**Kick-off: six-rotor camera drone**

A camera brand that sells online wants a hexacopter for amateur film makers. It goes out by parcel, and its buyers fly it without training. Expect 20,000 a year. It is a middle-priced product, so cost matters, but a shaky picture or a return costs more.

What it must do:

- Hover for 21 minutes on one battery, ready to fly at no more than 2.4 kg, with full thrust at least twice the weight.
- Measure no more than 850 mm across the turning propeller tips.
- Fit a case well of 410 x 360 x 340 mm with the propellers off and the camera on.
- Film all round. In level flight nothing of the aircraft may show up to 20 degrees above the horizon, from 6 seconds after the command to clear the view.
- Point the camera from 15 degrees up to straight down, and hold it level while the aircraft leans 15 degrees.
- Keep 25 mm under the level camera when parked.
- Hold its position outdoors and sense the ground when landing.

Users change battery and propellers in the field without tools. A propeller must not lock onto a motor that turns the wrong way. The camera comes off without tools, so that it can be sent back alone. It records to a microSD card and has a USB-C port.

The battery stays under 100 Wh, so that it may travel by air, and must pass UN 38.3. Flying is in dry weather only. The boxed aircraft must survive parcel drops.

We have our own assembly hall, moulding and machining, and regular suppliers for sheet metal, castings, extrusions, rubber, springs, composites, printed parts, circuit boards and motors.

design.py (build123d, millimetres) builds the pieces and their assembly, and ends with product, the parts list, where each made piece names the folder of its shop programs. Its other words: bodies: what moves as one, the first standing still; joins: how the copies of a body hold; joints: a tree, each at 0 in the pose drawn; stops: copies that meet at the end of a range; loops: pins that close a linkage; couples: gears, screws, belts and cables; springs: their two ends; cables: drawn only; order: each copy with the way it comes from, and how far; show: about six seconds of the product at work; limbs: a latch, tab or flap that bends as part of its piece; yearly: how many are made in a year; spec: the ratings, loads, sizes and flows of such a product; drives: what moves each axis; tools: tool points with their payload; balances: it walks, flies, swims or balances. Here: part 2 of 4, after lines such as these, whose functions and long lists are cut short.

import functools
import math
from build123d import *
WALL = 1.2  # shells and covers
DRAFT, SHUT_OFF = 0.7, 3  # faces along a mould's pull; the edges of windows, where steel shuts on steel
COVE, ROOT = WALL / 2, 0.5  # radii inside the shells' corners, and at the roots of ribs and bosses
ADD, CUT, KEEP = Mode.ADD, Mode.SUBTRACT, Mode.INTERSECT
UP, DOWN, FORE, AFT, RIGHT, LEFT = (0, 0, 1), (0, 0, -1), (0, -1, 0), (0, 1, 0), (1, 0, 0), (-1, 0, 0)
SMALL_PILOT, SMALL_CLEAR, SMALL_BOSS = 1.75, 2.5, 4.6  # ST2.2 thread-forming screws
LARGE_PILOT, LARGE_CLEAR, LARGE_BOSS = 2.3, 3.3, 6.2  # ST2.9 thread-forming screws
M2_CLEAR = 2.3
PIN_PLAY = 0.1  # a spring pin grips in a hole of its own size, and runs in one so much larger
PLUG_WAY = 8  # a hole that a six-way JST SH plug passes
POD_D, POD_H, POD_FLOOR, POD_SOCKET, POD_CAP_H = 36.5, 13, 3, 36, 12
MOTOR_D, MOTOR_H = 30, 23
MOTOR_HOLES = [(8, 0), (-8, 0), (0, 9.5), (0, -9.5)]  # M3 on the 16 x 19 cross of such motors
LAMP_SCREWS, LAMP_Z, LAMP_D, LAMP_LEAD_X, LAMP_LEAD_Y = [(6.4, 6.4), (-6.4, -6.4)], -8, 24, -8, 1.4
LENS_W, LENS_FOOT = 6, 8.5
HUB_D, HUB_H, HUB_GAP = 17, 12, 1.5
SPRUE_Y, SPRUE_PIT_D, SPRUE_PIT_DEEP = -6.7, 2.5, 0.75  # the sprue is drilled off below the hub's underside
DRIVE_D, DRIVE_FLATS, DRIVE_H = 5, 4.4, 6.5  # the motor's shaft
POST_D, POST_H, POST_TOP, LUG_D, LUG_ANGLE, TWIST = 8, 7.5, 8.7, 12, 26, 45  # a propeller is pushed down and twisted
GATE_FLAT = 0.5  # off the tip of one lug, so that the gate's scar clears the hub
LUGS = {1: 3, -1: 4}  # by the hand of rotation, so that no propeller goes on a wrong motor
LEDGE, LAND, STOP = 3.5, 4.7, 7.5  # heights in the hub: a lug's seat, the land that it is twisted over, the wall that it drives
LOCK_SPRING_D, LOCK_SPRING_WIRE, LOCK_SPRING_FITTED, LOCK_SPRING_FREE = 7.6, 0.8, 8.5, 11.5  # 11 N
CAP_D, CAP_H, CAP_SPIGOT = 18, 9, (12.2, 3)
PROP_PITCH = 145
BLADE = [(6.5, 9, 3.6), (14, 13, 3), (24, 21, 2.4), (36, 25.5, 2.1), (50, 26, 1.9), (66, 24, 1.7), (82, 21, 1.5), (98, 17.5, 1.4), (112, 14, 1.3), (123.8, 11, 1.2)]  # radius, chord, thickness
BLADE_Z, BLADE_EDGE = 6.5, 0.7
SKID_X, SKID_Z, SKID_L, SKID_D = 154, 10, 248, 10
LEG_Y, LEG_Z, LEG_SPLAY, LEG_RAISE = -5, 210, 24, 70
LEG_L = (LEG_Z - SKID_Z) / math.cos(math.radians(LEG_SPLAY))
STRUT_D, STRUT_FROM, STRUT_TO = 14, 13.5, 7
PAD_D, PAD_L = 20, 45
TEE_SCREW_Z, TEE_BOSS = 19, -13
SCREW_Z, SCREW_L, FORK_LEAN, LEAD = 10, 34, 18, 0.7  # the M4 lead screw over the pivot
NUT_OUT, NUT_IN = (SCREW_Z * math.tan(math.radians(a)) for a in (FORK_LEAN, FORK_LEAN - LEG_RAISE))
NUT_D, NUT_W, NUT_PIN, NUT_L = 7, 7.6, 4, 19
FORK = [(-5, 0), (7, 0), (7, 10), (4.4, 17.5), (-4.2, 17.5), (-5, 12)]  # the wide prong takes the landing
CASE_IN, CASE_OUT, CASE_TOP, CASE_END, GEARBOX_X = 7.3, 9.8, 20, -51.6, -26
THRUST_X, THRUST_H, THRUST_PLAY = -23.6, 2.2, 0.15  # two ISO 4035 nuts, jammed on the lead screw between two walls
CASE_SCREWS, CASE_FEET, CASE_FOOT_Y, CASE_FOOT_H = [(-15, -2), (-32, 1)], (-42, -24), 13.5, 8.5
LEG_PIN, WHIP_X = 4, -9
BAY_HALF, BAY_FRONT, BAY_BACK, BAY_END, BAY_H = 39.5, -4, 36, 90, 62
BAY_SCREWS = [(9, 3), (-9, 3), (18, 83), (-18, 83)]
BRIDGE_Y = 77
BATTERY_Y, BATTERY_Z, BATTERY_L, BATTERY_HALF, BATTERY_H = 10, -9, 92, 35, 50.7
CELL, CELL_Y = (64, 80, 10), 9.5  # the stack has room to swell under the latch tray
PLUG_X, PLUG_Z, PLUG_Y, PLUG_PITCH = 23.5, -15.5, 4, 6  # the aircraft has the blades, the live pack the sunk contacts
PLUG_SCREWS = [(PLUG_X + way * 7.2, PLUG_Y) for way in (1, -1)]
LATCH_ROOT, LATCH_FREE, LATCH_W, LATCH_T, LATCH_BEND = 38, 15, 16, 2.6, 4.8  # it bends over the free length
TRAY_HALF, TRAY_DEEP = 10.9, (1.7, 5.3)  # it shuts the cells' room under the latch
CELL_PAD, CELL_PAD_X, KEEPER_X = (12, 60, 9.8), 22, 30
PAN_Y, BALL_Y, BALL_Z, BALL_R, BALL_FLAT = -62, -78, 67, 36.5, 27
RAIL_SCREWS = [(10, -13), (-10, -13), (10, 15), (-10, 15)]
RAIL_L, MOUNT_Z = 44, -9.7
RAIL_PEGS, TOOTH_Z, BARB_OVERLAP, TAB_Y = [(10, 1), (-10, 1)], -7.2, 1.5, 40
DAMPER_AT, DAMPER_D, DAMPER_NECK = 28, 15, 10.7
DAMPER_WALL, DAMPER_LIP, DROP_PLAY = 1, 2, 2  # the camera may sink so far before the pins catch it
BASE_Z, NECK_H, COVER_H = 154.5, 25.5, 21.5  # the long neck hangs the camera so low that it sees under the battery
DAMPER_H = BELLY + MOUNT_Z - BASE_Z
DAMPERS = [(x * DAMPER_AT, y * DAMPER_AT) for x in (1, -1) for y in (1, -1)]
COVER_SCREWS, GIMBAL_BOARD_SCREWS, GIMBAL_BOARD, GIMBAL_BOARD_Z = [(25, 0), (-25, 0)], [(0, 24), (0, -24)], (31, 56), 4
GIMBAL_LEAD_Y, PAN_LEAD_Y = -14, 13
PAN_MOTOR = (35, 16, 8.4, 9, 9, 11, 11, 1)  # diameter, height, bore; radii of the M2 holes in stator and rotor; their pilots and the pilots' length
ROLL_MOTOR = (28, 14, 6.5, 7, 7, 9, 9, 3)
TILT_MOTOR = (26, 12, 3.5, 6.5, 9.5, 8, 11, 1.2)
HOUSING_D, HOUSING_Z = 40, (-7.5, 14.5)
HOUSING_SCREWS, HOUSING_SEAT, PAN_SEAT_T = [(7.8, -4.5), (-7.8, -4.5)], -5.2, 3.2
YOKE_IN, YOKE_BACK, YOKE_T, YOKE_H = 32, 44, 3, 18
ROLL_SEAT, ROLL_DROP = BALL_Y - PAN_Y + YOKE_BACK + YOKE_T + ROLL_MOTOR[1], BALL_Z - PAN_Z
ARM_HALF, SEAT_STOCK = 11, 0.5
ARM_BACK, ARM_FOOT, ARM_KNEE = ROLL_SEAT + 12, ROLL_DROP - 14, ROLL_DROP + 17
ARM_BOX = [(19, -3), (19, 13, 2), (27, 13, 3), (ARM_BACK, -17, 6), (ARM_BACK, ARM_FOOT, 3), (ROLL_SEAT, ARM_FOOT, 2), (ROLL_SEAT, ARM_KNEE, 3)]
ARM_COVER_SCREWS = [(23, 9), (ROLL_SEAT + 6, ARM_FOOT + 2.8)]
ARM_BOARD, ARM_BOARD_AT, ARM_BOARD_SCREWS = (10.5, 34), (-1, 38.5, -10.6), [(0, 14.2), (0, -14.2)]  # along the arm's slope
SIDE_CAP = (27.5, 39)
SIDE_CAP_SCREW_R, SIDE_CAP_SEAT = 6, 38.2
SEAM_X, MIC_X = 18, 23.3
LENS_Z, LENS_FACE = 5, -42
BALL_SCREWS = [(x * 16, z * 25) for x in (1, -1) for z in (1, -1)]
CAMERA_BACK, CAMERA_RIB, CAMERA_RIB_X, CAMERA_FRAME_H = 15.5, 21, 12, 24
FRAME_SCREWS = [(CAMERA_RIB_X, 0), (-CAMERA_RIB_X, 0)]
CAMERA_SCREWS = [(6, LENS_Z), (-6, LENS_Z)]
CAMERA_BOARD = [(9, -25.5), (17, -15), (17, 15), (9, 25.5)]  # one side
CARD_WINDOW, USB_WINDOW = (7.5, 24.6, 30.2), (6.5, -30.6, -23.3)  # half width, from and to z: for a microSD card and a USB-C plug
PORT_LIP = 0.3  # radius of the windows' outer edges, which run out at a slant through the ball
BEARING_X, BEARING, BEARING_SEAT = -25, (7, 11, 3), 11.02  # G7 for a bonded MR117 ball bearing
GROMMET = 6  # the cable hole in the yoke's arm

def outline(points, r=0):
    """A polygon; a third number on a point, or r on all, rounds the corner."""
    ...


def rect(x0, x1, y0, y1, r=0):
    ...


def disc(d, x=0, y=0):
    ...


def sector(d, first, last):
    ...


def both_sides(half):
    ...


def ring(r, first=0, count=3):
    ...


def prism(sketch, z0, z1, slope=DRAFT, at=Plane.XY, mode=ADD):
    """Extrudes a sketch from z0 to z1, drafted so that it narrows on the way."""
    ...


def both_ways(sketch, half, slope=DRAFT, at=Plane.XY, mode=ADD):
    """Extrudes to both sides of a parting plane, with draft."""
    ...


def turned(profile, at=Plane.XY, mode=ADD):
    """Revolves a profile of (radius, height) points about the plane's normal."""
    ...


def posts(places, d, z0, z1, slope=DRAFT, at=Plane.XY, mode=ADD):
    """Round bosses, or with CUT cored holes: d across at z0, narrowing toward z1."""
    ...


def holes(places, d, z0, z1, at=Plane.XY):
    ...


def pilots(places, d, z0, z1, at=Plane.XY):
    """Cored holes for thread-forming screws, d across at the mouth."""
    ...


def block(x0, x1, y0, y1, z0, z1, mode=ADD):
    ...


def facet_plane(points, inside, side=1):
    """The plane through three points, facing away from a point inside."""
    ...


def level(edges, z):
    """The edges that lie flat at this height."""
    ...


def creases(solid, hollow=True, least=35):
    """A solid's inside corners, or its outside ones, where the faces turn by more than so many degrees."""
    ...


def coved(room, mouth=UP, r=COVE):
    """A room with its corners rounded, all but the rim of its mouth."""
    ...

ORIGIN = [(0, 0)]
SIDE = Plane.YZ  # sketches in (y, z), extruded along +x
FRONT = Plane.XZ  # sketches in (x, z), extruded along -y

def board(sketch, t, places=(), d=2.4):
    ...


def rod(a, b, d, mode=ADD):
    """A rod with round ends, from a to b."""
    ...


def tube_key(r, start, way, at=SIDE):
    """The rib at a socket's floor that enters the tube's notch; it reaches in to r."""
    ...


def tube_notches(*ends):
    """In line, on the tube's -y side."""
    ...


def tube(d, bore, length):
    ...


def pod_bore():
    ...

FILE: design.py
def make_pod():
    r = POD_D / 2
    with BuildPart() as pod:
        turned([(0, 1), (16, 1, ROOT), (16.1, 0), (r, 0), (r - 0.2, POD_H, 0.9), (0, POD_H)])
        turned([(0, -POD_SOCKET), (9.7, -POD_SOCKET, 0.6), (10.3, -12.5), (0, -12.5)], SIDE)
        prism(rect(-32, -22, -3.6, 3.6, 2.5), 8.6, 10.8, 5)  # a pad with a dimple, on the socket
        posts([(-27, 0)], 3, 10.8, 10.3, 20, mode=CUT)
        prism(outline([(-12.5, 1), (-12.8, -11), (-12, -11)]), -11, 11, 0, FRONT, CUT)
        turned([(0, POD_FLOOR), (16.5, POD_FLOOR, 1), (16.67, POD_H), (0, POD_H)], mode=CUT)
        add(pod_bore(), mode=CUT)
        posts(LAMP_SCREWS, SMALL_BOSS, LAMP_Z + 1, 1, -0.5)
        fillet(level(creases(pod.part), 1).filter_by(lambda edge: edge.is_closed), ROOT)
        pilots(LAMP_SCREWS, SMALL_PILOT, LAMP_Z + 1, 1.2)
        holes(MOTOR_HOLES, 3.3, 0, POD_FLOOR)
        holes(ORIGIN, 7, 0, POD_FLOOR)
    return pod.part


def pod_cap_profile(wall):
    return [(0, wall - POD_CAP_H), (14 - 0.8 * wall, wall - POD_CAP_H, 2.5 - wall), (17.3 - 1.04 * wall, 0), (0, 0)]


def pod_cap_notch():
    with BuildPart() as notch:
        posts(ORIGIN, 20.9, -12.3, -20, 0, SIDE)
    return notch.part


def lens_window():
    with BuildPart() as window:
        prism(rect(LENS_FOOT, 19, -LENS_W / 2 - 0.03, LENS_W / 2 + 0.03), -2.5, -POD_CAP_H - 1, -0.5)
    return window.part


def make_pod_cap():
    with BuildPart() as cap:
        turned(pod_cap_profile(0))
        turned(pod_cap_profile(WALL), mode=CUT)
        posts(LAMP_SCREWS, 6.8, LAMP_Z, 0.5 - POD_CAP_H, -1)
        posts(LAMP_SCREWS, 4.6, LAMP_Z - WALL, -POD_CAP_H, -1, mode=CUT)
        holes(LAMP_SCREWS, SMALL_CLEAR, -POD_CAP_H, 0)
        add([pod_cap_notch(), lens_window()], mode=CUT)
    return cap.part


def make_lamp_lens():
    side = [(LENS_FOOT, -POD_CAP_H), (13.9, -POD_CAP_H, 2.4), (16.5, -2.7), (14.7, -2.7), (12.6, WALL - POD_CAP_H, 1), (LENS_FOOT, WALL - POD_CAP_H)]
    with BuildPart() as lens:
        both_ways(outline(side), LENS_W / 2, 0.5, FRONT)
    return lens.part


def make_lamp_board():
    return board(disc(LAMP_D), 1, LAMP_SCREWS)


def make_motor_base():
    with BuildPart() as base:
        posts(ORIGIN, 26, 0, 3.5, 0)
        holes(ring(13, 45, 4), 8.6, 0, 3.5)
        posts(ORIGIN, 8.8, 0, MOTOR_H - 2, 0)  # tube with the two ball bearings
        holes(MOTOR_HOLES, 3, 0, 3.5)
        holes(ORIGIN, 4.2, 0, MOTOR_H)
    return base.part


def make_motor_windings():
    with BuildPart() as stator:
        turned([(4.4, 4), (10.5, 4), (10.5, 6.5), (11.5, 6.5), (11.5, 18.5), (10.5, 18.5), (10.5, MOTOR_H - 2), (4.4, MOTOR_H - 2)])
        with PolarLocations(9.5, 12):
            Box(6.6, 0.9, 2 * MOTOR_H, mode=CUT)  # slots between the twelve coils
    return stator.part


def drive_section(play=0.0):
    """The round with two flats that turns a propeller's adapter."""
    with BuildSketch() as s:
        Circle(DRIVE_D / 2 + play)
        Rectangle(DRIVE_D + 2, DRIVE_FLATS + 2 * play, mode=KEEP)
    return s.sketch


def make_motor_bell():
    r, top = MOTOR_D / 2, MOTOR_H
    with BuildPart() as bell:
        turned([(0, 0.5), (2, 0.5), (2, top - 1.5), (11.8, top - 1.5), (11.8, 4), (r, 4), (r, top - 1.2), (r - 1.2, top), (0, top)])
        with BuildSketch(Plane.XY.offset(top - 1.6)):
            with PolarLocations(10.6, 6, 30):
                RectangleRounded(4.4, 7.6, 1.8)  # air windows between six spokes
        extrude(amount=2, mode=CUT)
        prism(drive_section(), top, top + DRIVE_H, 0)
        holes(ORIGIN, 2.5, top + DRIVE_H, top + DRIVE_H - 5)  # M2.5
    return bell.part


LUG_Z = HUB_GAP + LEDGE


def adapter_bore():
    with BuildPart() as bore:
        prism(drive_section(0.01), DRIVE_H + 0.1, 0, -0.5)
        turned([(0, 0), (DRIVE_D / 2 + 0.4, 0), (DRIVE_FLATS / 2 - 0.1, 0.8), (0, 0.8)])
    return bore.part


def adapter(hand):
    """A post with lugs, on the motor's shaft; its spigot holds the spring."""
    seat = LOCK_SPRING_D / 2 - LOCK_SPRING_WIRE
    with BuildPart() as post:
        turned([(0, 0), (POST_D / 2 - 0.05, 0), (POST_D / 2, LUG_Z), (POST_D / 2 - 0.03, POST_H), (seat + 0.05, POST_H), (seat + 0.04, POST_TOP - 0.3), (seat - 0.3, POST_TOP), (0, POST_TOP)])
        for k in range(LUGS[hand]):
            middle = 360 * k / LUGS[hand]
            prism(sector(LUG_D, middle - LUG_ANGLE / 2, middle + LUG_ANGLE / 2) - disc(POST_D - 1), LUG_Z, POST_H, 1)
        prism(rect(LUG_D / 2 - GATE_FLAT, LUG_D, -POST_D / 2, POST_D / 2), LUG_Z, POST_H, -1, mode=CUT)
        add(adapter_bore(), mode=CUT)
        holes(ORIGIN, 2.8, DRIVE_H, POST_TOP)
    return post.part


def make_left_adapter():
    return adapter(1)


def make_right_adapter():
    return adapter(-1)


def make_lock_spring():
    return tube(LOCK_SPRING_D, LOCK_SPRING_D - 2 * LOCK_SPRING_WIRE, LOCK_SPRING_FITTED)


def blade_plane(radius, hand):
    """The plane of a blade's section: x along the chord toward the leading edge, y up."""
    pitch = min(math.atan(PROP_PITCH / (2 * math.pi * radius)), math.radians(30))
    chord, up = Vector(0, hand * math.cos(pitch), math.sin(pitch)), Vector(0, -hand * math.sin(pitch), math.cos(pitch))
    return Plane((radius, 0, BLADE_Z - 0.5), chord, chord.cross(up))


def blade_section(radius, chord, thick, hand):
    nose, tail = 0.42 * chord, -0.58 * chord
    at = lambda x, y: blade_plane(radius, hand).from_local_coords((x, y - BLADE_EDGE / 2, 0))
    rise = thick - BLADE_EDGE
    back = Edge.make_spline([at(nose, BLADE_EDGE), at(0.32 * chord, BLADE_EDGE + 0.65 * rise), at(0.1 * chord, thick), at(-0.25 * chord, BLADE_EDGE + 0.7 * rise), at(tail, BLADE_EDGE)], parameters=[0, 0.1, 0.32, 0.67, 1])
    return Wire([Edge.make_line(at(nose, 0), at(nose, BLADE_EDGE)), back, Edge.make_line(at(tail, BLADE_EDGE), at(tail, 0)), Edge.make_line(at(tail, 0), at(nose, 0))])


def propeller_moulding(hand):
    """Each lug comes up through a slot, passes over a land and drops into a seat, where the spring keeps it."""
    blade = Solid.make_loft([blade_section(*row, hand) for row in BLADE])
    pitch, room, bore = 360 / LUGS[hand], LUG_D + 0.2, POST_D / 2 + 0.05
    seat, slot = LUG_ANGLE / 2 + 1, LUG_ANGLE / 2 + 2
    between = lambda d, k, first, last: sector(d, hand * (k * pitch + first), hand * (k * pitch + last)) - disc(POST_D - 1)
    with BuildPart() as prop:
        turned([(0, 0), (HUB_D / 2 - 0.4, 0), (HUB_D / 2, BLADE_Z - 0.5), (HUB_D / 2 - 0.1, HUB_H), (0, HUB_H)])
        add([blade, blade.rotate(Axis.Z, 180)])
        posts(ORIGIN, room, LEDGE, HUB_H, -0.5, mode=CUT)
        for k in range(LUGS[hand]):
            prism(between(room + 1, k, slot - TWIST, -seat), LEDGE, LAND, 1)
            prism(between(room + 1, k, seat, pitch - TWIST - slot), LEDGE, STOP, 0.5)
            prism(between(room, k, -TWIST - slot, slot - TWIST), LEDGE, 0, -0.5, mode=CUT)
        turned([(0, 0), (bore + 0.53, 0), (bore + 0.03, 0.5), (bore, LEDGE), (bore + 0.04, STOP), (0, STOP)], mode=CUT)
    return prop.part


def propeller(hand):
    with BuildPart() as prop:
        add(propeller_moulding(hand))
        turned([(0, 0), (SPRUE_PIT_D / 2, 0), (0, SPRUE_PIT_DEEP)], Plane((0, SPRUE_Y, 0)), mode=CUT)
    return prop.part


def make_left_propeller():
    """Turns counter-clockwise, seen from above."""
    return propeller(1)


def make_right_propeller():
    return propeller(-1)


CAP_LAND = 1
CAP_BORE, CAP_ROOF = LOCK_SPRING_D + 0.6, POST_H + LOCK_SPRING_FITTED - HUB_GAP - HUB_H  # the spring's seat
CAP_DOME_R = ((CAP_D / 2) ** 2 + (CAP_H - CAP_LAND) ** 2) / (2 * (CAP_H - CAP_LAND))


def make_propeller_cap():
    d, h = CAP_SPIGOT
    with BuildPart() as cap:
        with BuildSketch(FRONT):
            with BuildLine():
                RadiusArc((0, CAP_H), (CAP_D / 2, CAP_LAND), CAP_DOME_R)
                Polyline((CAP_D / 2, CAP_LAND), (CAP_D / 2, 0), (d / 2, 0), (d / 2, 0.5 - h), (d / 2 - 0.5, -h),
                         (CAP_BORE / 2, -h), (CAP_BORE / 2, CAP_ROOF), (0, CAP_ROOF), (0, CAP_H))
            make_face()
        revolve(axis=Axis.Z)
    return cap.part


# ---------------------------------------------------------------- legs

CASE_SIDE = [(11.5, CASE_TOP), (11.5, 12), (10, 10), (10, -9, 9), (-17, -9), (-24, -2), (CASE_END, -2), (CASE_END, CASE_TOP)]


def retract_rooms(way):
    """What is hollow in one half of a leg drive's case: the fork's room, the thrust nuts', the motor's bed and three pockets."""
    fork = [(14, 12), (14, -12), (-6.5, -12), (-6.5, -2), (WHIP_X - 2.2, -2), (WHIP_X - 2.2, -6.3), (-16, -6.5), (-18, -4.5), (-18, CASE_TOP + 2), (10, CASE_TOP + 2), (10, 12)]
    with BuildPart() as rooms:
        prism(outline(fork), way * CASE_IN, 0, -0.5, FRONT)
        prism(rect(GEARBOX_X - 24.1, GEARBOX_X, SCREW_Z - 5.03, SCREW_Z + 5.03), way * 6.05, 0, -0.5, FRONT)
        prism(rect(CASE_END - 2, CASE_END + 3, SCREW_Z - 3, SCREW_Z + 3), way * 6.05, 0, -0.5, FRONT)
        prism(rect(THRUST_X - THRUST_PLAY, THRUST_X + 2 * THRUST_H + THRUST_PLAY, SCREW_Z - 4.4, SCREW_Z + 4.4), way * 4.4, 0, -0.5, FRONT)
        for x0, x1 in ((-48, -35), (-29, -20)):
            prism(rect(x0, x1, -0.2, 3), way * CASE_IN, 0, -0.5, FRONT)
        prism(rect(-48, -20, 17, CASE_TOP + 2), way * CASE_IN, 0, -0.5, FRONT)
        posts([(0, SCREW_Z)], 4.3, GEARBOX_X - 1, -17, 0, SIDE)
        posts([(WHIP_X, 0)], 3.1, -10, -1, 0)
    return rooms.part


def foot_pilots(way):
    return [(x, -way * CASE_FOOT_Y) for x in CASE_FEET]


def retract_moulding(way):
    """One half of a leg drive's case; it lies toward -y for way 1."""
    top, guide = CASE_TOP - 0.09, NUT_PIN / 2 + 0.1
    with BuildPart() as half:
        prism(outline(CASE_SIDE), 0, way * CASE_OUT, 0.5, FRONT)
        add(retract_rooms(way), mode=CUT)
        posts(CASE_SCREWS, SMALL_BOSS, 0, way * (CASE_IN + 0.5), -0.5, FRONT)
        for x in CASE_FEET:
            prism(rect(x - 2.9, x + 2.9, CASE_TOP - CASE_FOOT_H, top), way * (CASE_OUT - 1), way * 16.6, 0.5, FRONT)
        prism(rect(*CASE_FEET, CASE_TOP - 2, top - 0.1), way * (CASE_OUT - 1), way * 16, 0.5, FRONT)
        prism(rect(NUT_IN - guide, NUT_OUT + guide, SCREW_Z - guide, SCREW_Z + guide, guide - 0.05), way * (CASE_IN - 0.5), way * 11, 0, FRONT, CUT)
        holes(CASE_SCREWS, SMALL_CLEAR if way > 0 else SMALL_PILOT, -11, 11, FRONT)
        pilots(foot_pilots(way), LARGE_PILOT, CASE_TOP, CASE_TOP - CASE_FOOT_H)
    return half.part


def retract_half(way):
    with BuildPart() as half:
        add(retract_moulding(way))
        holes(ORIGIN, LEG_PIN, -11, 11, FRONT)
    return half.part


def make_retract_case():
    return retract_half(-1)


def make_retract_lid():
    return retract_half(1)


def make_leg_motor():
    """N20 gear motor; its front lies on z = 0."""
    with BuildPart() as motor:
        posts(ORIGIN, 12, -9, -24, 0)
        block(-6, 6, -5, 5, -24, -9, KEEP)
        block(-6, 6, -5, 5, -9, 0)
        posts(ORIGIN, 5, -24, -25, 0)
        posts(ORIGIN, 4, 0, 0.8, 0)
        for x in (-4, 4):
            block(x - 0.2, x + 0.2, -0.9, 0.9, -27, -24)
        holes(ORIGIN, 3.06, -5, 1)
    return motor.part


def make_lead_screw():
    with BuildPart() as shaft:
        turned([(0, -4.8), (1.5, -4.8), (1.5, 1), (2, 1), (2, SCREW_L - 0.4), (1.6, SCREW_L), (0, SCREW_L)])  # M4
    return shaft.part


def make_retract_nut():
    with BuildPart() as nut:
        half = [(NUT_D / 2, NUT_W / 2), (NUT_PIN / 2, NUT_W / 2), (NUT_PIN / 2, NUT_L / 2 - 0.3), (NUT_PIN / 2 - 0.3, NUT_L / 2), (0, NUT_L / 2)]
        turned(half + [(r, -z) for r, z in reversed(half)])
        holes(ORIGIN, 4, -4, 4, SIDE)
    return nut.part


def trunnion_bore():
    with BuildPart() as bore:
        turned([(0, -4.5), (3.5, -4.5), (5, -STRUT_FROM), (7.05, -STRUT_FROM), (7.22, -32.6), (7.6, -33), (0, -33)])
        tube_key(5.9, -STRUT_FROM, -1, Plane((0, 0, 0), FORE, UP))
    return bore.part


def trunnion_gap():
    """The room for nut and screw between the fork's two cheeks."""
    with BuildPart() as gap:
        prism(rect(-5, 18, -4, 4), -3, 20, -0.5)
        holes(ORIGIN, 11.1, -6, 6, FRONT)
        block(-6, 5.55, -6, 6, -4, 0, CUT)
    return gap.part


def trunnion_moulding():
    with BuildSketch() as side:
        Circle(5.5)
        Polygon((-5.5, 0), (-6.5, -12), (6.5, -12), (5.5, 0), align=None)
        with Locations(Rot(0, 0, -LEG_SPLAY - FORK_LEAN)):
            Polygon(*FORK, align=None)
    with BuildSketch() as slot:
        with Locations(Rot(0, 0, -LEG_SPLAY - FORK_LEAN) * Pos(0, 15)):
            SlotCenterToCenter(10.4, NUT_PIN + 0.1, rotation=90)
    with BuildPart() as trunnion:
        both_ways(side.sketch, CASE_IN - 0.3, 0.5, FRONT)
        turned([(0, -11.5), (9, -11.5, 0.8), (8.8, -33, 0.5), (0, -33)])
        add([trunnion_bore(), trunnion_gap()], mode=CUT)
        prism(slot.sketch, -8, 8, 0, FRONT, CUT)
        for way in (1, -1):
            posts(ORIGIN, LEG_PIN - 0.7, 0, way * 8, -0.5, FRONT, CUT)
    return trunnion.part


def make_trunnion():
    with BuildPart() as trunnion:
        add(trunnion_moulding())
        holes(ORIGIN, LEG_PIN + PIN_PLAY, -8, 8, FRONT)
    return trunnion.part


def make_strut():
    length = LEG_L - STRUT_FROM - STRUT_TO
    with BuildPart() as strut:
        add(tube(STRUT_D, STRUT_D - 2, length))
        holes([(0, TEE_SCREW_Z - STRUT_TO)], 3, 0, 8, FRONT)
        tube_notches(length)
    return strut.part


def make_skid():
    return tube(SKID_D, SKID_D - 2, SKID_L)


def tee_bores():
    """The skid's bore from both ends, and the strut's."""
    bores = []
    for way in (1, -1):
        with BuildPart() as bore:
            posts(ORIGIN, SKID_D + 0.05, 0, way * 17, -0.5, FRONT)
        bores.append(bore.part)
    with BuildPart() as bore:
        turned([(0, STRUT_TO), (7.05, STRUT_TO), (7.22, 26.6), (7.6, 27), (0, 27)])
    return [*bores, bore.part]


def make_tee():
    with BuildPart() as tee:
        turned([(0, -17), (6.5, -17, 0.5), (6.8, 0), (6.5, 17, 0.5), (0, 17)], FRONT)
        turned([(0, 0), (6.2, 0), (8.9, 8), (8.6, 27, 0.5), (0, 27)])
        posts([(0, TEE_SCREW_Z)], LARGE_BOSS, TEE_BOSS, -7, -2, SIDE)
        add(tee_bores(), mode=CUT)
        holes([(0, TEE_SCREW_Z)], LARGE_PILOT, TEE_BOSS, -5, SIDE)
    return tee.part


def make_pad():
    r, h = PAD_D / 2, PAD_L / 2
    with BuildPart() as pad:
        turned([(SKID_D / 2, -h), (r - 0.4, -h, 3), (r, 0), (r - 0.4, h, 3), (SKID_D / 2, h)])
    return pad.part


def make_skid_plug():
    with BuildPart() as plug:
        turned([(0, WALL), (6.4, WALL, 1), (6.5, 0), (3.97, 0), (3.9, -7), (2.7, -7), (2.55, 0), (0, 0)])
    return plug.part


def make_whip_aerial():
    tip = Vector(26, 0, -60)
    with BuildPart() as aerial:
        turned([(0, 7), (1.5, 7), (1.5, 0), (2.4, 0), (2.4, -5, 1.5), (0, -5)])
        rod((0.3, 0, -3), tip * 0.8, 2.6)
        rod(tip * 0.82 + Vector(0, 0, 0.2), tip, 5.4)
    return aerial.part


# ---------------------------------------------------------------- battery

LIP_TOP, LIP_Y = BATTERY_Z - 0.05, (BAY_BACK + 4, BRIDGE_Y - 3)


def bay_room():
    with BuildPart() as room:
        prism(rect(2 - BAY_HALF, BAY_HALF - 2, BAY_FRONT + 2, BAY_END + 10, 2), 0, 2 - BAY_H)
    return coved(room.part, r=1)


def bay_ledges():
    """Lips that carry the battery's lid, the bridge that the latch catches on, and the front tab: plan, top, underside."""
    lips = [(rect(*sorted((way * (BATTERY_HALF + 0.3), way * (BAY_HALF - 1))), *LIP_Y), LIP_TOP, LIP_TOP - 2.5) for way in (1, -1)]
    return [*lips, (rect(1 - BAY_HALF, BAY_HALF - 1, BRIDGE_Y, BAY_END - 1), 0, -2.5), (rect(-13, 13, BAY_FRONT + 1, 8), 0, -2.5)]


def bay_window():
    """Under the front tab: air for the battery, and room for the driver."""
    with BuildPart() as window:
        prism(rect(-13, 13, BAY_FRONT - 2, 8.5), -2.5, -BAY_H - 1, -SHUT_OFF)
    return window.part


def bay_side():
    """The outline of the bay's sides: a deep cradle, and an arm back to the bridge."""
    foot, knee = BAY_BACK - 1, -14
    lean = (BAY_H + knee) * math.tan(math.radians(SHUT_OFF))
    return outline([(BAY_FRONT - 1, 0), (BAY_FRONT - 1, -BAY_H), (foot, -BAY_H), (foot + lean, knee, 3), (BAY_END - 4, -12), (BAY_END, 0)])


def make_bay():
    with BuildPart() as bay:
        prism(rect(-BAY_HALF, BAY_HALF, BAY_FRONT, BAY_END + 5, 3), 0, -BAY_H)
        for x0, x1 in ((BAY_HALF - 1.5, BAY_HALF + 0.9), (-BAY_HALF - 0.9, 1.5 - BAY_HALF)):  # the raised frame of each side
            for y0, y1 in ((BAY_FRONT + 3, BAY_FRONT + 9), (BAY_BACK - 5, BAY_BACK + 2)):
                prism(rect(x0, x1, y0, y1), 0, -BAY_H)
        prism(bay_side(), -45, 45, 0, SIDE, KEEP)
        add(bay_room(), mode=CUT)
        for ledge in bay_ledges():
            prism(*ledge, 1)
        fillet(level(creases(bay.part), LIP_TOP - 2.5), ROOT)
        add(bay_window(), mode=CUT)
        holes(BAY_SCREWS, LARGE_CLEAR, -3, 0)
    return bay.part


def battery_room():
    with BuildPart() as room:
        prism(rect(WALL - BATTERY_HALF, BATTERY_HALF - WALL, WALL, BATTERY_L - WALL, 2.5), 0, WALL - BATTERY_H)
    return coved(room.part)


def battery_notches():
    with BuildPart() as notches:
        prism(rect(PLUG_X - 6.55, PLUG_X + 6.55, -1, 3), -12, 1, -0.5)
        prism(rect(-TRAY_HALF, TRAY_HALF, BATTERY_L - 4, BATTERY_L + 1), -TRAY_DEEP[1] - 0.05, 1, -DRAFT)
    return notches.part


def make_battery_case():
    with BuildPart() as case:
        prism(rect(-BATTERY_HALF, BATTERY_HALF, 0, BATTERY_L, 4), 0, -BATTERY_H)
        chamfer(case.edges().group_by(Axis.Z)[0], 0.8)
        add([battery_room(), battery_notches()], mode=CUT)
    return case.part


def make_battery_lid():
    barb, rim = BRIDGE_Y - BATTERY_Y - 0.6, BATTERY_HALF - WALL - 0.15
    with BuildPart() as lid:
        prism(rect(-BATTERY_HALF - 2, BATTERY_HALF + 2, 0, BATTERY_L, 4), 0, 2, 1)
        for x in (LATCH_W / 2, -LATCH_W / 2 - 1.5):  # slits that free the latch
            prism(rect(x, x + 1.5, LATCH_ROOT, BATTERY_L + 1), 0, 2, -1, mode=CUT)
        prism(rect(0.1 - LATCH_W / 2, LATCH_W / 2 - 0.1, LATCH_ROOT - 4, BATTERY_L - 0.1), 2, LATCH_T, 5)
        for x in (5, -5):  # barbs, whose feet stiffen the latch as far as the thumb
            prism(outline([(LATCH_ROOT + LATCH_FREE, LATCH_T), (barb - 1.2, 7.6), (barb - 0.04, 7.6), (barb, 4.6), (76, 4.6), (84, LATCH_T)]), x - 1, x + 1, 0, SIDE)
        for y in (BATTERY_L - 3, BATTERY_L - 6):  # grip for the thumb
            prism(rect(-6, 6, y, y + 1.5), LATCH_T, LATCH_T + 1, 10)
        for way in (1, -1):  # tongues that locate lid and tray for welding
            prism(rect(*sorted((way * (TRAY_HALF + 0.05), way * (TRAY_HALF + 1.05))), LATCH_ROOT, BATTERY_L - 6), 0, -1.5, 2)
            prism(rect(*sorted((way * rim, way * (rim - 1))), 6, BATTERY_L - 6), 0, -1.5, 2)
            prism(rect(*sorted((way * 12, way * 28)), BATTERY_L - WALL - 1.15, BATTERY_L - WALL - 0.15), 0, -1.5, 2)
        prism(rect(-28, 14, WALL + 0.15, WALL + 1.15), 0, -1.5, 2)
        prism(rect(PLUG_X - 7.5, PLUG_X + 7.5, CELL_Y - 2.1, CELL_Y - 0.7), 0, -12.2, 0.5)  # a wall between socket and cells
    return lid.part


def tray_floor(wall=0.0):
    """The plane of the tray's underside, or with a wall that of its floor."""
    front, back = TRAY_DEEP
    return facet_plane([(0, LATCH_ROOT - 2, -front), (5, LATCH_ROOT - 2, -front), (0, BATTERY_L, -back)], (0, 60, 5)).offset(-wall)


def tray_room():
    with BuildPart() as room:
        prism(rect(WALL - TRAY_HALF, TRAY_HALF - WALL, LATCH_ROOT - 2 + WALL, BATTERY_L + 1), 0, -8)
        split(bisect_by=tray_floor(WALL), keep=Keep.BOTTOM)
    return room.part


def make_latch_tray():
    with BuildPart() as tray:
        prism(rect(-TRAY_HALF, TRAY_HALF, LATCH_ROOT - 2, BATTERY_L - 0.1), 0, -8)
        split(bisect_by=tray_floor(), keep=Keep.BOTTOM)
        add(tray_room(), mode=CUT)
    return tray.part


def make_cell_pad():
    """As the lid squeezes it on the cells; it is 12 thick when free."""
    w, l, t = CELL_PAD
    with BuildPart() as pad:
        block(-w / 2, w / 2, 0, l, -t, 0)
    return pad.part


def make_cell():
    with BuildPart() as cell:
        prism(rect(-CELL[0] / 2, CELL[0] / 2, 0, CELL[1], 2), 0, CELL[2], 0)
    return cell.part


def make_protection_board():
    with BuildPart() as unit:
        block(-28, 28, -3, 0, 0, 34)
    return unit.part


def make_battery_socket():
    """On the pack; the contacts lie 2 deep in slots that no coin or key enters."""
    z = PLUG_Z - BATTERY_Z
    with BuildPart() as socket:
        block(-6.5, 6.5, -1, 7.3, -12, 0)
        for y0, y1 in ((-1, 0), (WALL + 0.2, 2.6)):  # flanges on both sides of the case's wall
            block(-7.6, 7.6, y0, y1, -13, 0)
        for x in (PLUG_PITCH / 2, -PLUG_PITCH / 2):
            slot = rect(x - 0.65, x + 0.65, z - 3.2, z + 3.2)
            prism(slot, 1, -6.6, 0, FRONT, CUT)
            prism(slot, 0.2, 1, -45, FRONT, CUT)  # lead-in
    return socket.part


def make_battery_plug():
    face = BATTERY_Y - 1
    blade = [(face, PLUG_Z - 3), (face + 5.8, PLUG_Z - 3), (face + 7, PLUG_Z - 1.8), (face + 7, PLUG_Z + 1.8), (face + 5.8, PLUG_Z + 3), (face, PLUG_Z + 3)]
    with BuildPart() as plug:
        block(-10, 10, -1, face, PLUG_Z - 5.5, 0)
        for x in (PLUG_PITCH / 2, -PLUG_PITCH / 2):
            prism(outline(blade), x - 0.5, x + 0.5, 0, SIDE)
        holes([(x - PLUG_X, y) for x, y in PLUG_SCREWS], SMALL_PILOT, -7, 0)
    return plug.part


# ---------------------------------------------------------------- gimbal

def contact_seat():
    with BuildPart() as seat:
        prism(rect(-6.05, 6.05, -RAIL_L / 2 - 1, 9.5 - RAIL_L / 2), -3.5, 0, -0.5)
    return seat.part


def make_rail():
    h = RAIL_L / 2
    with BuildPart() as rail:
        prism(rect(-16, 16, -h, h, 2), -2.5, 0, 1)
        prism(rect(-19, 19, -h, h, 2), -2.5, -4.7, 1)
        prism(rect(-6, 6, -h + 9, h - 3, 2), -2.5, 0, -1, mode=CUT)
        prism(rect(-4, 4, h - 3, h - 0.04), -4.7, TOOTH_Z, 0.5)  # the mount's barb catches on this tooth, close to its tongue's root line
        posts(RAIL_PEGS, 2.95, 0, WALL, 5)
        add(contact_seat(), mode=CUT)
        holes(RAIL_SCREWS, LARGE_CLEAR, -5, 0)
    return rail.part


def make_rail_contacts():
    with BuildPart() as unit:
        block(-6, 6, 0, 6, -3.5, -0.3)
    return unit.part


def make_mount_contacts():
    with BuildPart() as unit:
        block(-6, 6, -6, 0, MOUNT_Z + 2.2, -0.5)
    return unit.part


def eared(half, ear):
    """A square with a round ear over each damper."""
    with BuildSketch() as s:
        Rectangle(2 * half, 2 * half)
        with Locations(*DAMPERS):
            Circle(ear)
    return s.sketch


HOOK_Y = (-16, 16)


def mount_windows():
    with BuildPart() as windows:
        for way in (1, -1):
            prism(rect(*sorted((way * 16.3, way * 19.32)), HOOK_Y[0] - 0.2, HOOK_Y[1] + 0.2), -2.4, MOUNT_Z, -SHUT_OFF)
        prism(rect(-19.32, 19.32, -RAIL_L, RAIL_L), -2.4, MOUNT_Z, -0.5, mode=KEEP)  # the guides stay all but upright
    return windows.part


def make_mount():
    top, h = MOUNT_Z + 2.2, RAIL_L / 2
    with BuildPart() as mount:
        prism(eared(31, 8), MOUNT_Z, -0.5)
        prism(eared(29.4, 6.8), top, 0, -1, mode=CUT)
        prism(rect(-19.4, 19.4, 25, 40), top, 0, -DRAFT, mode=CUT)  # the rail enters here
        for way in (1, -1):
            prism(rect(*sorted((way * 19.25, way * 21.4)), -19, 19), top, -0.5, 0.5)
            prism(rect(*sorted((way * 16.4, way * 20)), *HOOK_Y), -2.4, -0.5, 1)
        fillet(level(creases(mount.part), top), ROOT)
        add(mount_windows(), mode=CUT)
        for x in (4, -5.5):  # the tongue that catches behind the rail
            prism(rect(x, x + 1.5, 2, 32), MOUNT_Z, top, -1, mode=CUT)
        barb = TOOTH_Z + BARB_OVERLAP
        prism(outline([(h + 0.1, top), (h + 7, top), (h + 1.6, barb), (h + 0.12, barb)]), -1.5, 1.5, 0, SIDE)
        prism(rect(-3.9, 3.9, 29, TAB_Y + 1), MOUNT_Z, top, 1)  # pushing its tab forward frees the barb
        prism(rect(-7, 7, TAB_Y - 1.4, TAB_Y + 1, 0.8), MOUNT_Z, top, 1)
        prism(rect(-7, 7, TAB_Y - 1.4, TAB_Y + 1, 0.8), MOUNT_Z, MOUNT_Z - 15, 1)
        posts(DAMPERS, DAMPER_NECK, top, MOUNT_Z, mode=CUT)
        holes([(0, GIMBAL_LEAD_Y)], PLUG_WAY, MOUNT_Z, top)
    return mount.part


DAMPER_ENDS = (-2 - DAMPER_LIP, DAMPER_H + 2.2 + DAMPER_LIP)
DAMPER_BORE, DROP_WASHER_Z = DAMPER_NECK - 2 * DAMPER_WALL, DAMPER_ENDS[0] - DROP_PLAY


def damper_bore():
    r, neck, h, (low, high) = DAMPER_D / 2 - DAMPER_WALL, DAMPER_BORE / 2, DAMPER_H, DAMPER_ENDS
    with BuildPart() as bore:
        turned([(0, low), (neck, low), (neck, 3.2, 0.8), (r, 3.5, 0.5), (r, h - 4.5, 0.5), (neck, h - 4.2, 0.8), (neck, high), (0, high)])
    return bore.part


def make_damper():
    """A thin barrel, whose two shoulders flex: the camera swings on four of them at about 20 Hz."""
    r, neck, lip, h, (low, high) = DAMPER_D / 2, DAMPER_NECK / 2, 6.4, DAMPER_H, DAMPER_ENDS
    with BuildPart() as damper:
        turned([(0, low), (neck, low), (lip, -3), (lip, -2), (neck, -2), (neck, 0), (lip, 0), (lip, 1), (neck, 1.2), (neck, 2.2), (r, 2.5, 1.2), (r, h - 3.5, 1.2), (neck, h - 3.2),
                (neck, h - 1.2), (lip, h - 1), (lip, h), (neck, h), (neck, h + 2.2), (lip, h + 2.2), (lip, h + 3.2), (neck, high), (0, high)])
        add(damper_bore(), mode=CUT)
    return damper.part


def drop_pin_well():
    with BuildPart() as well:
        turned([(0, DAMPER_H - 7), (1.3, DAMPER_H - 7), (1.4, DAMPER_H + 1.2), (2.5, DAMPER_H + 1.2), (2.6, DAMPER_ENDS[1] + WALL), (0, DAMPER_ENDS[1] + WALL)])
    return well.part


def make_drop_pin():
    """It plugs a damper's upper neck and hangs free in the lower; head and washer are wider than the plates' holes."""
    plug, top, foot = DAMPER_BORE / 2 + 0.1, DAMPER_ENDS[1], DROP_WASHER_Z
    with BuildPart() as pin:
        turned([(0, foot - 0.8), (2.05, foot - 0.8), (2.1, foot), (2.5, foot), (2.76, DAMPER_H - 1), (plug - 0.7, DAMPER_H - 1), (plug - 0.04, DAMPER_H),
                (plug, top), (6.3, top), (6.25, top + WALL), (0, top + WALL)])
        add(drop_pin_well(), mode=CUT)
        pilots(ORIGIN, LARGE_PILOT, foot - 0.8, foot + 6.2)
    return pin.part


def base_well():
    with BuildPart() as well:
        posts(ORIGIN, 35.6, 0, 2 - NECK_H)
    return coved(well.part, r=1)

def make_gimbal_base():
    with BuildPart() as base:
        prism(eared(31, 8), 0, -6.5)
        prism(eared(29.4, 6.8), -2, -7, -DRAFT, mode=CUT)
        turned([(0, -1), (19.6, -1), (19.3, -NECK_H, 0.8), (0, -NECK_H)])
        add(base_well(), mode=CUT)
        posts(GIMBAL_BOARD_SCREWS, SMALL_BOSS, GIMBAL_BOARD_Z, 0, -1)
        corners = creases(base.part)
        fillet(level(corners, 0) + level(corners, -2), ROOT)
        pilots(GIMBAL_BOARD_SCREWS, SMALL_PILOT, GIMBAL_BOARD_Z, -2)
        holes(DAMPERS, DAMPER_NECK, -2, 0)
        holes(COVER_SCREWS, SMALL_CLEAR, -2, 0)
        holes(ring(PAN_MOTOR[3], -90), M2_CLEAR, -NECK_H, 0)
        holes(ORIGIN, PAN_MOTOR[5] + 0.02, -NECK_H, PAN_MOTOR[7] + 0.1 - NECK_H)  # the stator's pilot
        holes(ORIGIN, 8.1, -NECK_H, 0)
        holes([(0, PAN_LEAD_Y)], PLUG_WAY, -NECK_H, 0)  # the pan motor's leads
    return base.part


@functools.cache
def cover_body(wall=0.0):
    a, b = 19 - wall, 31 - wall
    points = both_sides([(a, -b), (a, -a), (b, -a), (b, a), (a, a), (a, b)])
    with BuildPart() as body:
        prism(outline(points, 1.5), 0, COVER_H - wall, 1)
    return body.part


def make_gimbal_cover():
    with BuildPart() as cover:
        add(cover_body())
        add(coved(cover_body(WALL), DOWN), mode=CUT)
        posts(COVER_SCREWS, SMALL_BOSS - 0.2, 0, COVER_H - 1, -0.5)
        fillet(creases(cover.part), ROOT)
        pilots(COVER_SCREWS, SMALL_PILOT, 0, 9)
        holes([(0, GIMBAL_LEAD_Y)], PLUG_WAY, COVER_H - 2, COVER_H)
    return cover.part


def make_gimbal_board():
    w, l = GIMBAL_BOARD
    return board(rect(-w / 2, w / 2, -l / 2, l / 2), 1.2, GIMBAL_BOARD_SCREWS)


def motor_pilot(d, bore, face, end):
    """A spigot for a reamed hole; cables run over its rounded bore."""
    r, edge = d / 2 - 0.015, end + math.copysign(0.3, face - end)
    turned([(bore / 2, face), (r, face), (r, edge), (r - 0.3, end), (bore / 2, end, 0.6)])


def gimbal_stator(d, h, bore, fixed, _, pilot, __, pilot_l):
    """A hollow-shaft gimbal motor stands on z = 0 with its stator; two bearings and the angle sensor lie inside."""
    with BuildPart() as stator:
        turned([(bore / 2, 0), (d / 2, 0, 0.4), (d / 2, 4), (d / 2 - 2.5, 4), (d / 2 - 2.5, h - 4.2), (bore / 2 + 0.8, h - 4.2), (bore / 2 + 0.8, 0.3), (bore / 2, 0.3)])
        motor_pilot(pilot, bore, 0, -pilot_l)
        holes(ring(fixed), 2, 0, 3.5)
    return stator.part


def gimbal_rotor(d, h, bore, _, moving, __, pilot, pilot_l):
    with BuildPart() as rotor:
        turned([(bore / 2, 0.5), (bore / 2 + 0.75, 0.5), (bore / 2 + 0.75, h - 4), (d / 2 - 2.2, h - 4), (d / 2 - 2.2, 4.4), (d / 2, 4.4), (d / 2, h, 0.6), (bore / 2, h)])
        motor_pilot(pilot, bore, h, h + pilot_l)
        holes(ring(moving), 2, h - 3.5, h)
    return rotor.part


def make_slip_ring():
    with BuildPart() as capsule:
        turned([(0, 4), (5.5, 4), (5.5, 2), (4, 2), (4, -12), (1.55, -12), (1.55, -8), (0, -8)])
    return capsule.part


def make_slip_ring_rotor():
    with BuildPart() as rotor:
        turned([(0, -8.1), (1.5, -8.1), (1.5, -12.2), (2.45, -12.2), (2.45, -18), (0, -18)])
    return rotor.part


def make_ring_sleeve():
    """Soft, in the pan motor's shaft: it turns the slip ring's rotor and puts no side load on it."""
    return tube(PAN_MOTOR[2] + 0.1, 4.8, 3)


ARM_BOARD_PLANE = Plane(ARM_BOARD_AT, (0, 1, 1), LEFT)
ARM_BOARD_BOSSES = [tuple(ARM_BOARD_PLANE.from_local_coords((x, y, 0)))[1:] for x, y in ARM_BOARD_SCREWS]
ARM_POCKET = [(21.2, -2, 1.2), (21.2, 5.6, 1.2), (29.5, 7, 1.5), (ARM_BACK - 2.2, -18, 3), (ARM_BACK - 2.2, ARM_FOOT + 5.4, 1.2),
              (ROLL_SEAT + 2.8, ARM_FOOT + 5.4, 1.2), (ROLL_SEAT + 2.8, ARM_KNEE + 0.7, 3)]


def pan_arm_pocket():
    with BuildPart() as pocket:
        prism(outline(ARM_POCKET), -ARM_HALF, ARM_HALF - 2, 1.5, SIDE)
        prism(rect(18, 26, -6.4, -3.4, 1), -ARM_HALF, -5, 3, SIDE)  # the cable comes in here
        posts(ARM_BOARD_BOSSES, 4.2, ARM_BOARD_AT[0], ARM_HALF, -1.5, SIDE, CUT)
    return pocket.part


@functools.cache
def pan_arm_casting():
    """As cast, with stock on both motor seats."""
    side = [(-13, -PAN_SEAT_T, 1), (-13, SEAT_STOCK, 1), (19, SEAT_STOCK), *ARM_BOX[1:5], (ROLL_SEAT - SEAT_STOCK, ARM_FOOT, 2),
            (ROLL_SEAT - SEAT_STOCK, ARM_KNEE, 3), (19, -PAN_SEAT_T, 2)]
    with BuildPart() as casting:
        both_ways(outline(side), ARM_HALF, 1, SIDE)
        add(pan_arm_pocket(), mode=CUT)
    return casting.part


PAN_SEAT_END, ROLL_WALL, DRIVER_HOLE, COVER_THREAD = 18.5, 2.5, 5, 5


def make_pan_arm():
    with BuildPart() as arm:
        add(pan_arm_casting())
        block(-12, 12, -14, PAN_SEAT_END, 0, 2, CUT)
        block(-12, 12, ROLL_SEAT - 4, ROLL_SEAT, ARM_FOOT - 1, ARM_KNEE, CUT)
        holes(ring(PAN_MOTOR[4], -90), M2_CLEAR, -4, 1)
        holes(ORIGIN, PAN_MOTOR[6], -4, 1)
        holes(HOUSING_SCREWS, 2, -4, 1)
        screws = [(x, z + ROLL_DROP) for x, z in ring(ROLL_MOTOR[3])]
        holes(screws, M2_CLEAR, -ROLL_SEAT + 1, -ROLL_SEAT - 5, FRONT)
        holes([(0, ROLL_DROP)], ROLL_MOTOR[5], -ROLL_SEAT + 1, -ROLL_SEAT - 5, FRONT)
        holes(screws, DRIVER_HOLE, -ROLL_SEAT - ROLL_WALL, -ARM_BACK - 1, FRONT)  # for the driver, and seats for the heads
        for places, x in ((ARM_COVER_SCREWS, -ARM_HALF), (ARM_BOARD_BOSSES, ARM_BOARD_AT[0])):
            holes(places, 2, x, x + COVER_THREAD, SIDE)
            holes(places, 1.6, x, x + COVER_THREAD + 1.2, SIDE)
    return arm.part


def make_arm_board():
    w, l = ARM_BOARD
    return board(rect(-w / 2, w / 2, -l / 2, l / 2), 1, ARM_BOARD_SCREWS)


def make_arm_cover():
    with BuildPart() as cover:
        prism(outline([(19.3, -3, 1), *ARM_BOX[1:]]), 0, -1.2, 5, SIDE)
        holes(ARM_COVER_SCREWS, M2_CLEAR, -2, 0, SIDE)
    return cover.part


def housing_notch():
    with BuildPart() as notch:
        prism(rect(-ARM_HALF - 1.6, ARM_HALF + 0.3, 12, 22), HOUSING_Z[0] + WALL, HOUSING_Z[1] + 1, -0.5)
    return notch.part


def countersink(places, z, way, at=Plane.XY):
    """For an ISO 10642 M2 screw whose head lies sunk at z and looks along way."""
    for x, y in places:
        turned([(0, 0.8), (2.35, 0.8), (2.3, 0.05), (M2_CLEAR / 2, -1.1), (M2_CLEAR / 2, -6), (0, -6)], Plane(at.from_local_coords((x, y, z)), z_dir=at.z_dir * way), CUT)


def make_pan_housing():
    r, (z0, z1) = HOUSING_D / 2, HOUSING_Z
    with BuildPart() as housing:
        turned([(0, z0), (r - 0.3, z0, 1.5), (r, z1), (r - WALL, z1), (r - WALL - 0.3, z0 + WALL, 0.5), (0, z0 + WALL)])
        posts(HOUSING_SCREWS, 6.8, z0 + 1, -PAN_SEAT_T, 2)
        posts(HOUSING_SCREWS, 4.4, HOUSING_SEAT, z0, -1, mode=CUT)
        holes(HOUSING_SCREWS, M2_CLEAR, z0, 0)
        add(housing_notch(), mode=CUT)
    return housing.part


TILT_SEAT_END, ROLL_SEAT_HALF = 14, 15


def yoke_seats(out, back):
    """Plans of the two motors' seats, from so far out of the finished face to so far back."""
    face = YOKE_BACK + YOKE_T
    return [rect(YOKE_IN - out, YOKE_IN - back, -YOKE_H / 2, TILT_SEAT_END), rect(-ROLL_SEAT_HALF, ROLL_SEAT_HALF, face + back, face + out)]


@functools.cache
def yoke_casting():
    """As cast, with stock on both motor seats."""
    inner = [(YOKE_IN, -YOKE_H / 2), (YOKE_IN, YOKE_BACK - 6, 2), (YOKE_IN - 6, YOKE_BACK, 2)]
    outer = [(YOKE_IN - 4.7, YOKE_BACK + YOKE_T, 4), (YOKE_IN + YOKE_T, YOKE_BACK - 4.7, 4), (YOKE_IN + YOKE_T, -YOKE_H / 2)]
    plan = outline([*both_sides(inner), *[(-p[0], *p[1:]) for p in reversed(outer)], *outer])
    with BuildPart() as yoke:
        both_ways(plan, YOKE_H / 2, 1.2)
        for seat in yoke_seats(SEAT_STOCK, -1):
            both_ways(seat, YOKE_H / 2, 1.2)
        prism(outline([(-YOKE_H / 2, -YOKE_H / 2 - 0.1, 8.9), (50, -YOKE_H / 2 - 0.1), (50, YOKE_H / 2 + 0.1), (-YOKE_H / 2, YOKE_H / 2 + 0.1, 8.9)]), -40, 40, 0, SIDE, KEEP)
    return yoke.part


YOKE_CABLE, CLIP_X, CLIP_Y = (10.5, 0), 22, 29
SIDE_CAP_SCREWS = ring(SIDE_CAP_SCREW_R, 180)


def make_yoke():
    with BuildPart() as yoke:
        add(yoke_casting())
        for seat in yoke_seats(1, 0):
            both_ways(seat, YOKE_H, 0, mode=CUT)
        holes(ring(ROLL_MOTOR[4]), M2_CLEAR, 1 - YOKE_BACK, -YOKE_BACK - 4, FRONT)
        holes(ORIGIN, ROLL_MOTOR[6], 1 - YOKE_BACK, -YOKE_BACK - 4, FRONT)
        holes(ring(TILT_MOTOR[3]), M2_CLEAR, 30, 37, SIDE)
        holes(SIDE_CAP_SCREWS, 2, -37, 37, SIDE)
        holes(ORIGIN, TILT_MOTOR[5], -37, 37, SIDE)  # reamed in line, for the stator's pilot and the shaft
        holes([YOKE_CABLE], GROMMET, -30, -37, SIDE)
    return yoke.part


def side_cap_profile(wall):
    x0, x1 = SIDE_CAP
    if wall:
        return [(0, x0), (23 - 1.4 * wall, x0), (23 - 1.4 * wall, x0 + 0.4), (9.6, x1 - wall), (0, x1 - wall)]
    return [(0, x0), (23, x0), (22.95, x0 + 1), (10.6, x1 - 0.4), (9.4, x1), (0, x1)]


def side_cap_notch():
    with BuildPart() as notch:
        prism(rect(5, 25, -YOKE_H / 2 - 0.3, YOKE_H / 2 + 0.3), YOKE_IN + YOKE_T + 0.2, SIDE_CAP[0] - 1, -1, SIDE)
    return notch.part


def make_side_cap():
    with BuildPart() as cap:
        turned(side_cap_profile(0), SIDE)
        turned(side_cap_profile(WALL), SIDE, CUT)
        add(side_cap_notch(), mode=CUT)
        posts(SIDE_CAP_SCREWS, 5.2, YOKE_IN + YOKE_T, SIDE_CAP[1] - 1, -2, SIDE)
        countersink(SIDE_CAP_SCREWS, SIDE_CAP_SEAT, 1, SIDE)
        seat, face = DISC_D / 2 + 0.1, SIDE_CAP[1]
        turned([(seat, face - 0.6), (seat + 1.3, face - 0.6), (seat + 0.95, face + 1.3), (seat + 0.05, face + 1.3)], SIDE)  # the rim round the disc
    return cap.part


DISC_D, DISC_T, DISC_BOSS = 17.5, 1, (4, 0.5)


def make_side_disc():
    """With an embossed centre."""
    r, h = DISC_BOSS[0] / 2, DISC_BOSS[1]
    under = [(0, h), (r, h), (r + h, 0), (DISC_D / 2, 0)]
    with BuildPart() as plate:
        turned(under + [(x, z + DISC_T) for x, z in reversed(under)])
    return plate.part


SHAFT = dict(journal=BEARING[0] - 0.03, seat=TILT_MOTOR[5] - 0.03, bore=5, journal_l=BEARING[2], length=YOKE_IN + YOKE_T + BEARING_X + BEARING[2])  # the camera's plug passes the bore


def make_tilt_shaft():
    s = SHAFT
    with BuildPart() as shaft:
        turned([(s["bore"] / 2, 0), (s["journal"] / 2 - 0.3, 0), (s["journal"] / 2, 0.3), (s["journal"] / 2, s["journal_l"]), (s["seat"] / 2, s["journal_l"]),
                (s["seat"] / 2, s["length"]), (s["bore"] / 2, s["length"])])
    return shaft.part


@functools.cache
def ball_body(way, wall=0.0):
    """The ball's front (way 1) or rear half; with a wall, the room inside it."""
    r, past = BALL_R - wall, -way * bool(wall)
    with BuildPart() as half:
        Sphere(r, rotation=(0, 90, 0), mode=ADD)
        for side in () if wall else (RIGHT, LEFT):  # the seam round each cheek
            deep = math.sqrt(r ** 2 - SEAM_X ** 2) - 0.35
            turned([(deep, SEAM_X), (deep + 1, SEAM_X + 0.1), (deep + 1, SEAM_X - 0.9)], Plane((0, 0, 0), UP, side), CUT)
        prism(rect(wall - BALL_FLAT, BALL_FLAT - wall, -40, 40), past, way * 45, 1, FRONT, KEEP)
        if way > 0:
            face = -LENS_FACE - wall
            turned([(0, 10), (20.5 - wall, 10), (20 - wall, face - 5 + 0.4 * wall), (17 - 0.6 * wall, face), (0, face)], Plane((0, 0, LENS_Z), RIGHT, FORE))
            add(chin_body(wall))
    return half.part


def chin_body(wall):
    """The bulge under the lens, which holds the video aerial."""
    with BuildPart() as chin:
        prism(outline([(17 - wall, 2), (wall - 17, 2), (wall - 17, wall - 36.1, 15.5 - wall), (17 - wall, wall - 36.1, 15.5 - wall)]), 2, 44, 1, FRONT)
        split(bisect_by=facet_plane([(0, -41, -6), (5, -41, -6), (0, -33, -36)], (0, 0, 0)).offset(-wall), keep=Keep.BOTTOM)
        split(bisect_by=FRONT.offset(40.5 - wall), keep=Keep.BOTTOM)
        slope = max(chin.faces().filter_by(GeomType.PLANE).filter_by(lambda f: f.normal_at().Y < -0.9), key=lambda f: f.area)
        chamfer([e for e in slope.edges() if e.center().Z < -9], 2.5 - 0.6 * wall)
    return chin.part


def ball_openings():
    """Half-round ways for the tilt motor and the tilt shaft."""
    with BuildPart() as ways:
        posts(ORIGIN, TILT_MOTOR[0] + 1, 24, 29, 0, SIDE)
        posts(ORIGIN, 9, -24, -29, 0, SIDE)
    return ways.part


def make_front_cover():
    lens = Plane((0, 0, LENS_Z), RIGHT, FORE)
    with BuildPart() as bosses:
        posts(BALL_SCREWS, SMALL_BOSS - 0.2, 0, 40, -0.5, FRONT)
        add(ball_body(1, WALL / 2), mode=KEEP)
    with BuildPart() as cover:
        add(ball_body(1))
        add(coved(ball_body(1, WALL), AFT), mode=CUT)
        add(bosses.part)
        add(ball_openings(), mode=CUT)
        pilots(BALL_SCREWS, SMALL_PILOT, 0, 9, FRONT)
        prism(rect(MIC_X - 1, MIC_X + 1, -6, 4, 0.9), 22, 32, -1, FRONT, CUT)  # the microphone's slot
        holes(ORIGIN, LENS_RING["spigot"] + 0.1, 37, 44, lens)
    return cover.part


def make_rear_cover():
    with BuildPart() as bosses:
        posts(BALL_SCREWS, 7.4, 0, -30, -0.5, FRONT)
        posts(FRAME_SCREWS, 7.2, -CAMERA_RIB - 1, -38, -0.5, FRONT)
        add(ball_body(-1, WALL / 2), mode=KEEP)
    with BuildPart() as cover:
        add(ball_body(-1))
        add(coved(ball_body(-1, WALL), FORE), mode=CUT)
        add(bosses.part)
        add(ball_openings(), mode=CUT)
        posts(BALL_SCREWS, 4.8, -2, -32, -0.5, FRONT, CUT)
        holes(BALL_SCREWS, SMALL_CLEAR, 0, -3, FRONT)
        posts(FRAME_SCREWS, 4.7, -CAMERA_RIB - 2.5, -38, -0.5, FRONT, CUT)
        holes(FRAME_SCREWS, M2_CLEAR, -CAMERA_RIB, -26, FRONT)
        for z in (-14, -10, 10, 14):  # air slots
            prism(rect(-7, 7, z - 0.9, z + 0.9, 0.8), -27, -38, -1, FRONT, CUT)
        for half, low, high in (CARD_WINDOW, USB_WINDOW):
            prism(rect(-half, half, low, high, 1), -14, -30, -1, FRONT, CUT)
            fillet([edge for edge in cover.edges(Select.NEW) if (edge @ 0.5).length > BALL_R - 0.1], PORT_LIP)
    return cover.part


LENS_RING = dict(d=32, spigot=26, bore=21, mouth=28, high=2, deep=2)


def make_lens_ring():
    s = LENS_RING
    with BuildPart() as bezel:
        turned([(s["bore"] / 2, -s["deep"]), (s["spigot"] / 2, -s["deep"]), (s["spigot"] / 2, 0), (s["d"] / 2, 0), (s["d"] / 2, s["high"] - 0.8), (s["d"] / 2 - 0.8, s["high"]),
                (s["mouth"] / 2, s["high"]), (s["bore"] / 2, -0.5)])
    return bezel.part


def camera_section():
    """The extruded frame that carries the camera and takes its heat."""
    motor, back = YOKE_IN - TILT_MOTOR[1], CAMERA_BACK + 2.5
    ribs = [(x + dx, y) for x in (CAMERA_RIB_X, -CAMERA_RIB_X) for dx, y in ((2.5, back), (2.5, CAMERA_RIB), (-2.5, CAMERA_RIB), (-2.5, back))]
    return [(motor - 2.5, -13.5), (motor, -13.5), (motor, back), *ribs, (-21, back), (BEARING_X, 12), (BEARING_X, -13.5), (BEARING_X + 5, -13.5),
            (BEARING_X + 5, 12), (-18, CAMERA_BACK), (motor - 2.5, CAMERA_BACK)]


def make_camera_frame():
    with BuildPart() as frame:
        prism(outline(camera_section()), -CAMERA_FRAME_H / 2, CAMERA_FRAME_H / 2, 0)
        holes(ring(TILT_MOTOR[4], 180), M2_CLEAR, 10, 25, SIDE)
        holes(ring(TILT_MOTOR[4], 180), DRIVER_HOLE, -19, -26, SIDE)
        holes(ORIGIN, BEARING_SEAT, -26, 25, SIDE)  # reamed in line, for the bearing and the rotor's pilot
        holes(CAMERA_SCREWS, M2_CLEAR, -15, -19, FRONT)
        holes(FRAME_SCREWS, 2, -15, -22, FRONT)
    return frame.part


def make_camera():
    """One-inch sensor, image processor and lens barrel; its back lies on z = 0."""
    length = CAMERA_BACK - LENS_FACE - 3.4
    with BuildPart() as camera:
        prism(rect(-14, 14, -14, 14, 4), 0, 18, 0)
        turned([(0, 18), (12, 18), (12, length - 10), (11.5, length - 10), (11.5, length), (9, length), (6, length - 2.5), (0, length - 2.5)])
        holes([(x, 0) for x, _ in CAMERA_SCREWS], 2, 0, 4)
    return camera.part


def make_lens_glass():
    with BuildPart() as glass:
        posts(ORIGIN, 24, 0, 1, 0)
    return glass.part


def make_camera_board():
    return board(outline(both_sides(CAMERA_BOARD)), 1, FRAME_SCREWS)


def make_video_radio():
    with BuildPart() as unit:
        block(-11, 11, -9, 9, -4, 0)
    return unit.part


# ---------------------------------------------------------------- standard parts

def pan_screw(d, length, head, high, point=0.0):
    with BuildPart() as screw:
        tip = [(0, -length), (0.1 * d, -length), (d / 2, point - length)] if point else [(0, -length), (0.38 * d, -length), (d / 2, 0.12 * d - length)]
        turned([*tip, (d / 2, 0), (head / 2, 0), (head / 2, 0.5 * high), (0.31 * head, high), (0, high)])
        block(-0.26 * head, 0.26 * head, -0.07 * head, 0.07 * head, 0.45 * high, high, CUT)
        block(-0.07 * head, 0.07 * head, -0.26 * head, 0.26 * head, 0.45 * high, high, CUT)
    return screw.part


def small_screw(length):
    return pan_screw(2.2, length, 4.2, 1.8, 1.76)


def large_screw(length):
    return pan_screw(2.9, length, 5.5, 2.4, 2.32)


def m2_screw(length):
    return pan_screw(2, length, 4, 1.6)


def countersunk_screw(length):
    with BuildPart() as screw:
        turned([(0, -length), (0.8, -length), (1, 0.2 - length), (1, -1.24), (2.24, 0), (0, 0)])
        prism(outline(ring(0.75, 0, 6)), 0, -0.9, 0, mode=CUT)
    return screw.part


def spring_pin(d, wall, length):
    """As it sits in its hole; the slot looks along x, the line of the load."""
    r, taper = d / 2, 0.2 * d
    with BuildPart() as pin:
        turned([(r - wall, 0), (r - wall / 2, 0), (r, taper), (r, length - taper), (r - wall / 2, length), (r - wall, length)])
        block(0, d, -0.06 * d, 0.06 * d, 0, length, CUT)
    return pin.part
